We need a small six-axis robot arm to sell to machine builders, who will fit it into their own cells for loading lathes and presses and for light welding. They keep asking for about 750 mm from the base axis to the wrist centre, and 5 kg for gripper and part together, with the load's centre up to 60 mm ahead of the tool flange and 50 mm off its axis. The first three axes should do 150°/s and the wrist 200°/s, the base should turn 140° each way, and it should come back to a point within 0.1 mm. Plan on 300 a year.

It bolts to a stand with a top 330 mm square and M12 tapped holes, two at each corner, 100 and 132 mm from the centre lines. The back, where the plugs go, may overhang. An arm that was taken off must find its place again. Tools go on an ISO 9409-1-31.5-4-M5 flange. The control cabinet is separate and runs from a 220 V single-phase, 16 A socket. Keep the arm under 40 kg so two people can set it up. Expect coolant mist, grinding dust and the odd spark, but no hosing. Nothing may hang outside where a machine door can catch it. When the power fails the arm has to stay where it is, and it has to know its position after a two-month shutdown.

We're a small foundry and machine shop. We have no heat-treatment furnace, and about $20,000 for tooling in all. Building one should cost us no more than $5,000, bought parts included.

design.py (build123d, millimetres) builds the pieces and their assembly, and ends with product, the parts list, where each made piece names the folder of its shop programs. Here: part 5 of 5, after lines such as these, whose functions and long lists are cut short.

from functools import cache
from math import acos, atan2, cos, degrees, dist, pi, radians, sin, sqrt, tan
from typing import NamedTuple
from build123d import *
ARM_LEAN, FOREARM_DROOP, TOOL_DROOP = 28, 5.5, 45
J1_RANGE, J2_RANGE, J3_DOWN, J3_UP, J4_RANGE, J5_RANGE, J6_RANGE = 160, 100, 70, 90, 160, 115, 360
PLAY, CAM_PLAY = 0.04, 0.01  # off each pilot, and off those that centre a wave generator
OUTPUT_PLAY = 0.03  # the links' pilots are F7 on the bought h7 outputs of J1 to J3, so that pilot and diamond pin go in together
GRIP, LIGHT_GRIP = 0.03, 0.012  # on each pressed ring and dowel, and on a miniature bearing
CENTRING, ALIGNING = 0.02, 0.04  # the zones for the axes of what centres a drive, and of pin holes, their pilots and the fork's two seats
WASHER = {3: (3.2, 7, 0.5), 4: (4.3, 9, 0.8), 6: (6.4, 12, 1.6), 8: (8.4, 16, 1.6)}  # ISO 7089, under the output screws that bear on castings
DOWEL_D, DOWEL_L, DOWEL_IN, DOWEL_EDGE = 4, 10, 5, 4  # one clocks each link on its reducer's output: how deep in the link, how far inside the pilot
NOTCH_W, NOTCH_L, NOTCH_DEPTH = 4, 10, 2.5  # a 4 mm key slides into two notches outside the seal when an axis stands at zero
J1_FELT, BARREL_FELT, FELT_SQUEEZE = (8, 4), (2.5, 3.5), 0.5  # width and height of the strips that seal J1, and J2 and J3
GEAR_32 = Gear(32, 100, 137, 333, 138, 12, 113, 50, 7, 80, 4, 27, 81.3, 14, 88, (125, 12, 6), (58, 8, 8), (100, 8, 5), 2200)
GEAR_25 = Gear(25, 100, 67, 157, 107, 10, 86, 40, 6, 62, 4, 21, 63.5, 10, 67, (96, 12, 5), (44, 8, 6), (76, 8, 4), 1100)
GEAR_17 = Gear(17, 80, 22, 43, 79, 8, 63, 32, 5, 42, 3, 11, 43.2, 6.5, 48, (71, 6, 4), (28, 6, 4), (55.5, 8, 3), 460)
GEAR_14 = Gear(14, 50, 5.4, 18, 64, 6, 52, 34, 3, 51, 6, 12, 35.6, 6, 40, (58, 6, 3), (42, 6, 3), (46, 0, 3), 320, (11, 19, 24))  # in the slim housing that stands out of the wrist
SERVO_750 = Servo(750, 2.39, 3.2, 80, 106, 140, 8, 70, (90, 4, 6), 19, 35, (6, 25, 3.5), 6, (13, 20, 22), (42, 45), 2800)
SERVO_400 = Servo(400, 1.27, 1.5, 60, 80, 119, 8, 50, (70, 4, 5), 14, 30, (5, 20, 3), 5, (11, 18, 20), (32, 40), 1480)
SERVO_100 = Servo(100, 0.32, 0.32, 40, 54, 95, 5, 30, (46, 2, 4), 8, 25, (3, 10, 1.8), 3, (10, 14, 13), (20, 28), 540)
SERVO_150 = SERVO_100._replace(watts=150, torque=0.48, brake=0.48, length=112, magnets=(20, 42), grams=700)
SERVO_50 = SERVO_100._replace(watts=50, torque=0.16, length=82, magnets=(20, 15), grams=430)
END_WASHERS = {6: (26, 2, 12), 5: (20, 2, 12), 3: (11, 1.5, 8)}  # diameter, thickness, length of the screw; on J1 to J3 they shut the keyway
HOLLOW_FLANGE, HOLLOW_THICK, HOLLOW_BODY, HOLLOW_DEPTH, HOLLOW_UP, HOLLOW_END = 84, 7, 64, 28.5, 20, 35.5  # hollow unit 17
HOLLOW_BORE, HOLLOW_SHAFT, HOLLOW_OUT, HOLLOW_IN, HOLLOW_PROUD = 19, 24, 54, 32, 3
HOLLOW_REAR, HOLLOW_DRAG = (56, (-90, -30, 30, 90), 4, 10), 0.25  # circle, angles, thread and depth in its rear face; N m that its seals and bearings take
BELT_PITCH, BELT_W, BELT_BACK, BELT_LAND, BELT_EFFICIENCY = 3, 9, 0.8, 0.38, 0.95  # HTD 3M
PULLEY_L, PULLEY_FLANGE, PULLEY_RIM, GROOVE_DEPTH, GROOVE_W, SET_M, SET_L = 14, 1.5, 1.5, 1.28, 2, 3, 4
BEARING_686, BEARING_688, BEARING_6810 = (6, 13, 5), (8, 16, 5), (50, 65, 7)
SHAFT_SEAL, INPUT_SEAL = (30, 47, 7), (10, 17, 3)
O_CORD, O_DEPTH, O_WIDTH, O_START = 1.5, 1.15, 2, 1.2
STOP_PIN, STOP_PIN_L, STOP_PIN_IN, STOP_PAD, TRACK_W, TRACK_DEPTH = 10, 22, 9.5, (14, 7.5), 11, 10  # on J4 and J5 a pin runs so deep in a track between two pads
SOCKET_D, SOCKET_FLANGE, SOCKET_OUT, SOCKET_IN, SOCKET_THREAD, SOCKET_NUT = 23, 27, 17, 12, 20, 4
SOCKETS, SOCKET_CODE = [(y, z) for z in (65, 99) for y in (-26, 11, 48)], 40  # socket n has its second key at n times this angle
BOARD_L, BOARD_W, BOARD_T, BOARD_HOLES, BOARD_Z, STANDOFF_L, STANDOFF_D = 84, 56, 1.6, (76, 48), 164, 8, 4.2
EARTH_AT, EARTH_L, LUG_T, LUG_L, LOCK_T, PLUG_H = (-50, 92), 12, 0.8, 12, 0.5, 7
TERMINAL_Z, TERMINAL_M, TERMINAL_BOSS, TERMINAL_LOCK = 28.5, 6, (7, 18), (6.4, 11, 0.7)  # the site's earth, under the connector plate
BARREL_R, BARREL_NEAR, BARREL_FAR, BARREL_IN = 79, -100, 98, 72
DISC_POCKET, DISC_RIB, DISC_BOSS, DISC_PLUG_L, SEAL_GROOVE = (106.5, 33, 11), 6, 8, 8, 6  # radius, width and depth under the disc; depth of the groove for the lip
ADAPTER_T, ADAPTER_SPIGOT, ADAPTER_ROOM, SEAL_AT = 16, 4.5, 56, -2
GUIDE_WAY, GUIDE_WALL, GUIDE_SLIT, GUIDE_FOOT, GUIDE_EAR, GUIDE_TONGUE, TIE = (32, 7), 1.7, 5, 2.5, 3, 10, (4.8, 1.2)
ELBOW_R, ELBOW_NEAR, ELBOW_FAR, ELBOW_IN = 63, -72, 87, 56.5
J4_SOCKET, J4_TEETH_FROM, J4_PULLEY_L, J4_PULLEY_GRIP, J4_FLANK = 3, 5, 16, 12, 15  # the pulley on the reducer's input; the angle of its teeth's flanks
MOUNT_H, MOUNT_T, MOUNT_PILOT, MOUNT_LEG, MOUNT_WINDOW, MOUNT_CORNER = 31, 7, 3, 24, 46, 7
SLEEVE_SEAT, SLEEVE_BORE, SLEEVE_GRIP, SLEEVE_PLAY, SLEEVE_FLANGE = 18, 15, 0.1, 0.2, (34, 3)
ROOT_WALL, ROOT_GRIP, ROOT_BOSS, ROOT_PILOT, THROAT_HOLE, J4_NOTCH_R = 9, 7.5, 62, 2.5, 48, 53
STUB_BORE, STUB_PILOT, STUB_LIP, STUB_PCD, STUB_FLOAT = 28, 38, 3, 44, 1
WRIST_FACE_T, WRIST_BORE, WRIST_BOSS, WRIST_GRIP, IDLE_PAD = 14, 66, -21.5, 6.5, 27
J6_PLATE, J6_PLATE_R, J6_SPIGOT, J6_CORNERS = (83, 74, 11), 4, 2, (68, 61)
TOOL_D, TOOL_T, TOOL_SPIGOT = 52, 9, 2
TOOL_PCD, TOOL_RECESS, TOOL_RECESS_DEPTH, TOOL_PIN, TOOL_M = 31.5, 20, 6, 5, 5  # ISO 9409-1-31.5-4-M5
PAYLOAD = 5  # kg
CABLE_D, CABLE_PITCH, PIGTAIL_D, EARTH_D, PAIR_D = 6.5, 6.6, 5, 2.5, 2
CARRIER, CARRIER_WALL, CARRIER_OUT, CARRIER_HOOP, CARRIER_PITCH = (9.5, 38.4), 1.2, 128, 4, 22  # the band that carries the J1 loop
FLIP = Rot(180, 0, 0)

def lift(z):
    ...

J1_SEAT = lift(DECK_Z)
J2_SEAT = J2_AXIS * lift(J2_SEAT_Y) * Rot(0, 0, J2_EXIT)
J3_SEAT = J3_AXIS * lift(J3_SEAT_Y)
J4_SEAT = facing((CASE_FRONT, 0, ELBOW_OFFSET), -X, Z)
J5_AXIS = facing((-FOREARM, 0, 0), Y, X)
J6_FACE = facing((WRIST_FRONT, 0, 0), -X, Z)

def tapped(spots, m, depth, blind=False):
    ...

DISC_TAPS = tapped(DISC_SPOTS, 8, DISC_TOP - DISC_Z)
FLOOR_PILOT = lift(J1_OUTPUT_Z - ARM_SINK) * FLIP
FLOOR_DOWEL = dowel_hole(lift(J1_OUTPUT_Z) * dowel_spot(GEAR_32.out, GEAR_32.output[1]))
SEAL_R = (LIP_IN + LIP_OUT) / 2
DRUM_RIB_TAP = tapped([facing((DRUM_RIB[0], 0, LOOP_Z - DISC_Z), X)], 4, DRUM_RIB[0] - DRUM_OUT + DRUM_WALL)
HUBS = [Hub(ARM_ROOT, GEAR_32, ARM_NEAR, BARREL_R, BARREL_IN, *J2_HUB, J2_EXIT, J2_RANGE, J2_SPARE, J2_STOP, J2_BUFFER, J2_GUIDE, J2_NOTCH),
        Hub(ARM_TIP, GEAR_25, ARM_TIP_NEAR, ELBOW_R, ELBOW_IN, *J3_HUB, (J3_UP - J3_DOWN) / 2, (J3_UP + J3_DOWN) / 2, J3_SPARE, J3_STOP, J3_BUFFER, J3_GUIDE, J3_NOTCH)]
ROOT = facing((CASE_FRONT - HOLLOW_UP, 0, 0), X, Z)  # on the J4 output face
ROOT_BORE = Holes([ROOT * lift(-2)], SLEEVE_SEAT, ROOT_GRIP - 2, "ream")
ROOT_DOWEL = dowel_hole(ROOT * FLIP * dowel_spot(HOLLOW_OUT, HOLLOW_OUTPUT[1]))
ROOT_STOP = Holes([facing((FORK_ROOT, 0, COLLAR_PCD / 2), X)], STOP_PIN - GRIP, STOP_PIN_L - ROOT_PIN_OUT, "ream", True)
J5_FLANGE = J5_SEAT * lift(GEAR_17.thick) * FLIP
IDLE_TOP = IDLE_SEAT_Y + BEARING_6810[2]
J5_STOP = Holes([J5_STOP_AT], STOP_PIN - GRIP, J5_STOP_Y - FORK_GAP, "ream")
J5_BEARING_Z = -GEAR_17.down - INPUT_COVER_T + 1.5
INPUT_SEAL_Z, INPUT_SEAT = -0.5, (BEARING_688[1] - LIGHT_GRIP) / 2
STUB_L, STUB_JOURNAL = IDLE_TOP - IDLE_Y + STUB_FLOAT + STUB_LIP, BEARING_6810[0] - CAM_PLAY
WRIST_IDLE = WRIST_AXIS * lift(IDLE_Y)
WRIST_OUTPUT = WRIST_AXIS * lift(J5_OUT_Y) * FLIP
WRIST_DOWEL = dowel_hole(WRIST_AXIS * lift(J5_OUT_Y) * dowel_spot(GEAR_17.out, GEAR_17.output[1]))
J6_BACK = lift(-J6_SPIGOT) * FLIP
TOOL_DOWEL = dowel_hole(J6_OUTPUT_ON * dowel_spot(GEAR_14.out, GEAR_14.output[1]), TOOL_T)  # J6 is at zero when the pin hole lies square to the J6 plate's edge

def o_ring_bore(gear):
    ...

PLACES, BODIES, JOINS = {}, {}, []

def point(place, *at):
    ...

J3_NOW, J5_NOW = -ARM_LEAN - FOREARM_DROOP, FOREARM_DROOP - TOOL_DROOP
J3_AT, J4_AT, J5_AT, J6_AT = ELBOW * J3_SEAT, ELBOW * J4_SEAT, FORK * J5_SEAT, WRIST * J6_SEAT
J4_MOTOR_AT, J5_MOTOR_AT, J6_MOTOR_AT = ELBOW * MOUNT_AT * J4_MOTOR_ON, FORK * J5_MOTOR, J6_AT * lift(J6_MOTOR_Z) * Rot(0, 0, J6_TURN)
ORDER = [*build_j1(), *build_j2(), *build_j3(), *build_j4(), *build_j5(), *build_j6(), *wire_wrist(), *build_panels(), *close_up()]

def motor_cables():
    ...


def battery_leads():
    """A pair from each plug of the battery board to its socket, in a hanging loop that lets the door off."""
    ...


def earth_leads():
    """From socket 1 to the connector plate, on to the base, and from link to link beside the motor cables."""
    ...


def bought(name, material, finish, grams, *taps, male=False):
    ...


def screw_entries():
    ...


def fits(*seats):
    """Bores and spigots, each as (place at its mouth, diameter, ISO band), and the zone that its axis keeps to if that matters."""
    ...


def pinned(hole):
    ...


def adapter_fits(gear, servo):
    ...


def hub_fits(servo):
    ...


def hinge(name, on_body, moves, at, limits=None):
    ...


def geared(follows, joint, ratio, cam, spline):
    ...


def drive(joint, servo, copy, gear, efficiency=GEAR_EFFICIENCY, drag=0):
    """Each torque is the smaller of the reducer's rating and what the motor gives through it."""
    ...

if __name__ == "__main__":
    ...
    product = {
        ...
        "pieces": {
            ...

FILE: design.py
            "Shaft seal": bought("rotary shaft seal 30 x 47 x 7, type A, nbr", "rubber", "black rubber", 16),
            "Input seal": bought("rotary shaft seal 10 x 17 x 3, type G, nbr", "rubber", "black rubber", 0.9),
            **{f"O-ring {o_ring_bore(gear)}": {"bought": f"ORING {o_ring_bore(gear)}x{O_CORD}"} for gear in (GEAR_32, GEAR_25, GEAR_17)},
            **{f"Key {w}x{long}": bought(f"parallel key DIN6885 A {w} x {w} x {long}, steel C45", "steel C45", "bright steel", w * w * long / 135)
               for w, long, _ in (SERVO_750.key, SERVO_400.key, SERVO_100.key)},
            **{f"End washer M{m}": bought(f"shaft end washer M{m}, {d} x {thick}", "steel", "zinc steel", d * d * thick / 180) for m, (d, thick, _) in END_WASHERS.items()},
            "Stop pin": bought(f"dowel pin with inside thread ISO8735 {STOP_PIN} m6 x {STOP_PIN_L}, hardened and ground", "bearing steel", "ground steel", 11),
            **{f"{joint} felt": bought(f"self-adhesive oiled felt strip {size[0]} x {size[1]}, cut from the roll", "felt", "dark grey felt", r * size[0] * size[1] / 450)
               for joint, r, size in (("J1", SEAL_R, J1_FELT), ("J2", BARREL_IN, BARREL_FELT), ("J3", ELBOW_IN, BARREL_FELT))},
            "Loop carrier": bought(f"one-piece band cable carrier {CARRIER[1]} x {CARRIER[0]} with slit hoops, bends both ways, cut to length, with end tabs", "pa66", "black plastic", 42) | {"flexible": True},
            "Cable tie": bought(f"cable tie {TIE[0]} x 160", "pa66", "black plastic", 0.8) | {"flexible": True},
            "Zero plug": bought(f"blanking plug for a {NOTCH_W} mm hole", "rubber", "black rubber", 0.1),
            "Power coupler": bought("latched wire-to-wire plug pair, keyed, one row, 4 poles, 600 V 5 A", "pa66", "black plastic", 2.5),
            "Signal coupler": bought("latched wire-to-wire plug pair, keyed, two rows, 10 poles, 250 V 2 A", "pa66", "white plastic", 2.5),
            **{name: bought(f"nylon P-clip for {d} mm cable, M3", "pa66", "black plastic", 0.6) for name, d in (("Cable clip", CABLE_D), ("Lead clip", PIGTAIL_D))},
            "Coupler clip": bought("nylon P-clip, square, 12.5 x 9.5, M3", "pa66", "black plastic", 0.8),
            "Throat plug": bought(f"blanking grommet for a {THROAT_HOLE} mm hole", "rubber", "#f03c1c plastic", 9),
            **{f"J{joint} socket": bought(f"screened M23 hybrid servo socket, coded {joint * SOCKET_CODE} degrees, M20 x 1.5 panel thread, 4 power poles 630 V 20 A, 8 signal poles", "zinc", "nickel", 28,
                                          tapped([Pos()], SOCKET_THREAD, SOCKET_IN), male=True) for joint in range(1, 7)},
            "Socket nut": bought("panel nut M20 x 1.5", "brass", "nickel", 6, tapped([lift(SOCKET_NUT)], SOCKET_THREAD, SOCKET_NUT)),
            "Earth lug": bought("crimp ring terminal M4, bare, 1.5-2.5 mm2", "copper, tinned", "tin", 0.7),
            **{f"Lock washer M{m}": bought(f"toothed lock washer DIN6798 A M{m}", "spring steel", "zinc steel", grams) for m, grams in ((4, 0.14), (TERMINAL_M, 0.36))},
            "Stub grommet": bought(f"slit strain-relief grommet for a {STUB_BORE} mm hole and a {PIGTAIL_D} mm cable", "rubber", "black rubber", 8),
            "Earth stud": {"bought": f"STUD M4x{EARTH_L}"},
            "Insert": {"bought": f"INSERT M4x{DRUM_RIB_TAP.depth:.0f}"},
            "Earth nut": {"bought": "ISO4032 M4"},
            "Standoff": {"bought": f"STANDOFF M3x{STANDOFF_L}"},
            "Dowel": bought(f"diamond dowel pin {DOWEL_D} m6 x {DOWEL_L}, hardened and ground", "bearing steel", "ground steel", 0.8),
            "Set screw, thread lock": {"bought": f"ISO4026 M{SET_M}x{SET_L}"},
            "Disc plug, thread lock": {"bought": f"ISO4026 M{DISC_TAPS.d}x{DISC_PLUG_L}"},
            **{f"Washer M{m}": {"bought": f"ISO7089 M{m}"} for m in WASHER},
            **screw_entries(),
        },
        "bodies": BODIES,
        # Standoffs and earth stud ("press") clinch themselves into the plate. The faces round each reducer's grease, the end washers, and the rims of the two caps,
        # the rear cover, the side covers and the bottom plate get a liquid gasket that isn't drawn
        "joins": JOINS,
        "slings": [["Loop carrier-1", "base", "turret"]],
        # The ranges are the controller's. J1 to J5 meet buffers a few degrees further on, which hold the drives' peak torque at 11 MPa or less; J6 has no stop.
        # The stops aren't made for a crash at full speed: the controller slows each axis ahead of its limit.
        "joints": [
            hinge("J1", "base", "turret", J1_SEAT, (-J1_RANGE, J1_RANGE)),
            hinge("J2", "turret", "upper arm", J2_SEAT, (-J2_RANGE - ARM_LEAN, J2_RANGE - ARM_LEAN)),
            hinge("J3", "upper arm", "elbow", J3_AT, (-J3_DOWN - J3_NOW, J3_UP - J3_NOW)),
            hinge("J4", "elbow", "forearm", J4_AT, (-J4_RANGE, J4_RANGE)),
            hinge("J5", "forearm", "wrist", J5_AT, (-J5_RANGE - J5_NOW, J5_RANGE - J5_NOW)),
            hinge("J6", "wrist", "flange", J6_AT, (-J6_RANGE, J6_RANGE)),
            *[hinge(name, body, name, at) for name, body, at in (
                ("J1 rotor", "base", J1_SEAT), ("J2 rotor", "turret", J2_SEAT), ("J3 rotor", "elbow", J3_AT), ("J4 input", "elbow", J4_AT), ("J4 rotor", "elbow", J4_MOTOR_AT * FLIP),
                ("J5 input", "forearm", J5_AT), ("J5 rotor", "forearm", J5_MOTOR_AT * FLIP), ("J6 rotor", "wrist", J6_MOTOR_AT))],
        ],
        "couples": [
            geared("J1 rotor", "J1", -GEAR_32.ratio, "Size 32 reducer wave generator-1", "Size 32 reducer flexspline-1"),
            geared("J2 rotor", "J2", -GEAR_32.ratio, "Size 32 reducer wave generator-2", "Size 32 reducer flexspline-2"),
            geared("J3 rotor", "J3", GEAR_25.ratio, "Size 25 reducer wave generator-1", "Size 25 reducer flexspline-1"),
            geared("J4 input", "J4", -GEAR_17.ratio, "Hollow reducer input-1", "Hollow reducer output-1"),
            {"follows": "J4 rotor", "drive": "J4 input", "between": ["Pulley 40-1", "J4 pulley-1"], "belt": "J4 belt-1"},
            geared("J5 input", "J5", -GEAR_17.ratio, "Size 17 reducer wave generator-1", "Size 17 reducer flexspline-1"),
            {"follows": "J5 rotor", "drive": "J5 input", "between": ["Pulley 24-1", "Plain pulley 24-1"], "belt": "J5 belt-1"},
            geared("J6 rotor", "J6", -GEAR_14.ratio, "Size 14 reducer wave generator-1", "Size 14 reducer flexspline-1"),
        ],
        "drives": [drive("J1", SERVO_400, 1, GEAR_32), drive("J2", SERVO_750, 1, GEAR_32), drive("J3", SERVO_400, 2, GEAR_25),
                   drive("J4", SERVO_150, 1, GEAR_17, BELT_EFFICIENCY, HOLLOW_DRAG), drive("J5", SERVO_100, 1, GEAR_17), drive("J6", SERVO_50, 1, GEAR_14)],
        "tools": [{"on": "Tool flange-1", "at": point(J6_AT, 0, 0, GEAR_14.up + TOOL_T), "payload_kg": PAYLOAD}],
        # The cabinet holds the main breaker, the six drives, the fused brake supply and the two-channel stop relay, whose button cuts drives and brakes.
        # Each drive limits its motor's current and trips on overload, and the controller caps the motors' sum at 1,200 W. Socket n takes only plug n, and with motor cable n serves joint n.
        # Each cable is a braided sleeve round loose, fine-stranded ETFE cores, which slide on each other as it bends and twists: three phases with earth
        # (0.75 mm2, 1.5 across), a twisted brake pair, and a screened encoder lead (3.2 across) with a pair each for supply, data and battery.
        # The screen ends on the socket's shell and on the motor's frame. Cables 5 and 6 end in the forearm, in staggered couplers that pass the J4 sleeve;
        # the signal coupler gives the screen a pole, and the motors' own 5 mm leads (0.25 mm2) go on from there.
        #   Motor rail:   220 V three-phase from drive n. Rated and peak current: J2 4.3 and 13 A, J1 and J3 2.7 and 8 A, J4 1.6 and 4.8 A, J5 1 and 3 A, J6 0.7 and 2 A.
        #   Brake rail:   24 V, 2.1 A in all, from the cabinet, switched by drive n. J2 0.5 A, J1 and J3 0.35 A, J4 to J6 0.3 A.
        #   Encoder rail: 5 V, 0.15 A each, from drive n, which also reads the encoder's RS-485 pair.
        #   Backup rail:  3.6 V, 0.4 mA in all, from the cell on the battery board through its fuse and diode, then by a resistor and a lead to each socket.
        #   Earth:        the site's earth goes on the M6 terminal under the connector plate. Leads of 1.5 mm2 that pass no plug bond the plate, the turret, the upper arm,
        #                 the elbow and the forearm to the base, on bare seats. Each motor has its earth core too; that of J6 earths the wrist, which holds nothing else live.
        # Over J2 and J3 the cables lie fast in a guide that turns with the reducer's housing, and only their slack in the upper arm bends.
        # The lacing that ties the earth leads to the cables isn't drawn
        "cables": motor_cables() + battery_leads() + earth_leads(),
        # The cables are pressed into the J1 carrier while the tray is open, and their plugs are passed up through the spout as the turret comes down; it lifts off again
        # with the base still bolted down. From there they are drawn in, plugs first, through the open slots and hatches, before guides, clamps, clips and covers go on.
        # The J5 belt ("wound") is hung on the motor's pulley and slid sideways onto the plain one; O-rings ("opened") are stretched over their spigots
        "order": ORDER,
        "show": [
            {"move": {"J2": -58, "J3": 33, "J5": -20}, "seconds": 1.2},
            {"move": {"J2": -20, "J3": 25, "J5": -35}, "seconds": 0.8},
            {"move": {"J1": 110, "J4": 90, "J5": 85, "J6": 180}, "seconds": 1.4},
            {"move": {"J1": -55, "J2": -45, "J3": 50, "J4": -70, "J5": -30, "J6": -180}, "seconds": 1.7},
            {"move": {"J1": 0, "J2": 0, "J3": 0, "J4": 0, "J5": 0, "J6": 0}, "seconds": 1.2},
        ],
        "tolerances": {
            "Base": fits((J1_SEAT, GEAR_32.body, "H7")),
            "Turret": fits((FLOOR_PILOT, GEAR_32.out + OUTPUT_PLAY, "H7", ALIGNING), (J2_SEAT, GEAR_32.body, "H7"), pinned(FLOOR_DOWEL)),
            "J1 adapter": adapter_fits(GEAR_32, SERVO_400),
            "J2 adapter": adapter_fits(GEAR_32, SERVO_750),
            "J3 adapter": adapter_fits(GEAR_25, SERVO_400),
            "Cam hub 14": hub_fits(SERVO_400),
            "Cam hub 19": hub_fits(SERVO_750),
            "Upper arm": fits(*[(hub.level(hub.face), hub.gear.out + OUTPUT_PLAY, "H7", ALIGNING) for hub in HUBS], *[pinned(hub.dowel) for hub in HUBS]),
            "Elbow housing": fits((J3_SEAT, GEAR_25.body, "H7"), (J4_SEAT, HOLLOW_BODY, "H7")),
            "J4 pulley": fits((lift(-J4_SOCKET) * FLIP, HOLLOW_IN, "H7")),
            "J4 mount": fits((lift(-MOUNT_PILOT) * FLIP, HOLLOW_BODY, "H7"), (lift(MOUNT_H), SLEEVE_SEAT, "H7")),
            "Forearm": fits((ROOT * lift(ROOT_PILOT), HOLLOW_OUT, "H7"), (ROOT_BORE.spots[0], SLEEVE_SEAT, "H8"), pinned(ROOT_DOWEL),
                            *[(hole.spots[0], hole.d, "H7") for hole in (ROOT_STOP, J5_STOP)],
                            (J5_FLANGE, GEAR_17.body, "H7", ALIGNING), (J5_AXIS * lift(IDLE_TOP), BEARING_6810[1] - GRIP, "H7", ALIGNING)),
            "J5 shaft": fits((lift(J5_BEARING_Z + 3), BEARING_688[0], "js6"), (lift(GEAR_17.up), BEARING_686[0], "h6")),
            "J5 input cover": fits((lift(ADAPTER_SPIGOT), GEAR_17.recess - CAM_PLAY, "h6"), (lift(INPUT_SEAL_Z), 2 * INPUT_SEAT, "H6", CENTRING), (lift(INPUT_SEAL_Z + INPUT_SEAL[2]), INPUT_SEAL[1], "H8")),
            "Idle stub": fits((lift(-4) * FLIP, STUB_PILOT - PLAY, "h7"), (FLIP, STUB_JOURNAL, "h6", CENTRING)),
            "Wrist body": fits((WRIST_OUTPUT * lift(GEAR_17.proud - 0.5), GEAR_17.out, "H7"), (WRIST_IDLE, STUB_PILOT, "H7", CENTRING), (J6_FACE, WRIST_BORE, "H7"), pinned(WRIST_DOWEL)),
            "J6 plate": fits((lift(J6_PLATE[2]), GEAR_14.body, "H7"), (J6_BACK, SERVO_50.pilot, "H7", CENTRING), (J6_BACK, WRIST_BORE - PLAY, "h7")),
            "Tool flange": fits((lift(TOOL_T), TOOL_RECESS, "H7"), (lift(-TOOL_SPIGOT) * FLIP, GEAR_14.bore - PLAY, "h7"), pinned(TOOL_DOWEL)),
        },
        "stands": False,
        "mounted": ["Base-1"],
        "spec": {"grams": 32000, "volts": 220, "watts": 1200, "mates": [["Tool flange-1", f"PCD {TOOL_PCD}"]]},
    }
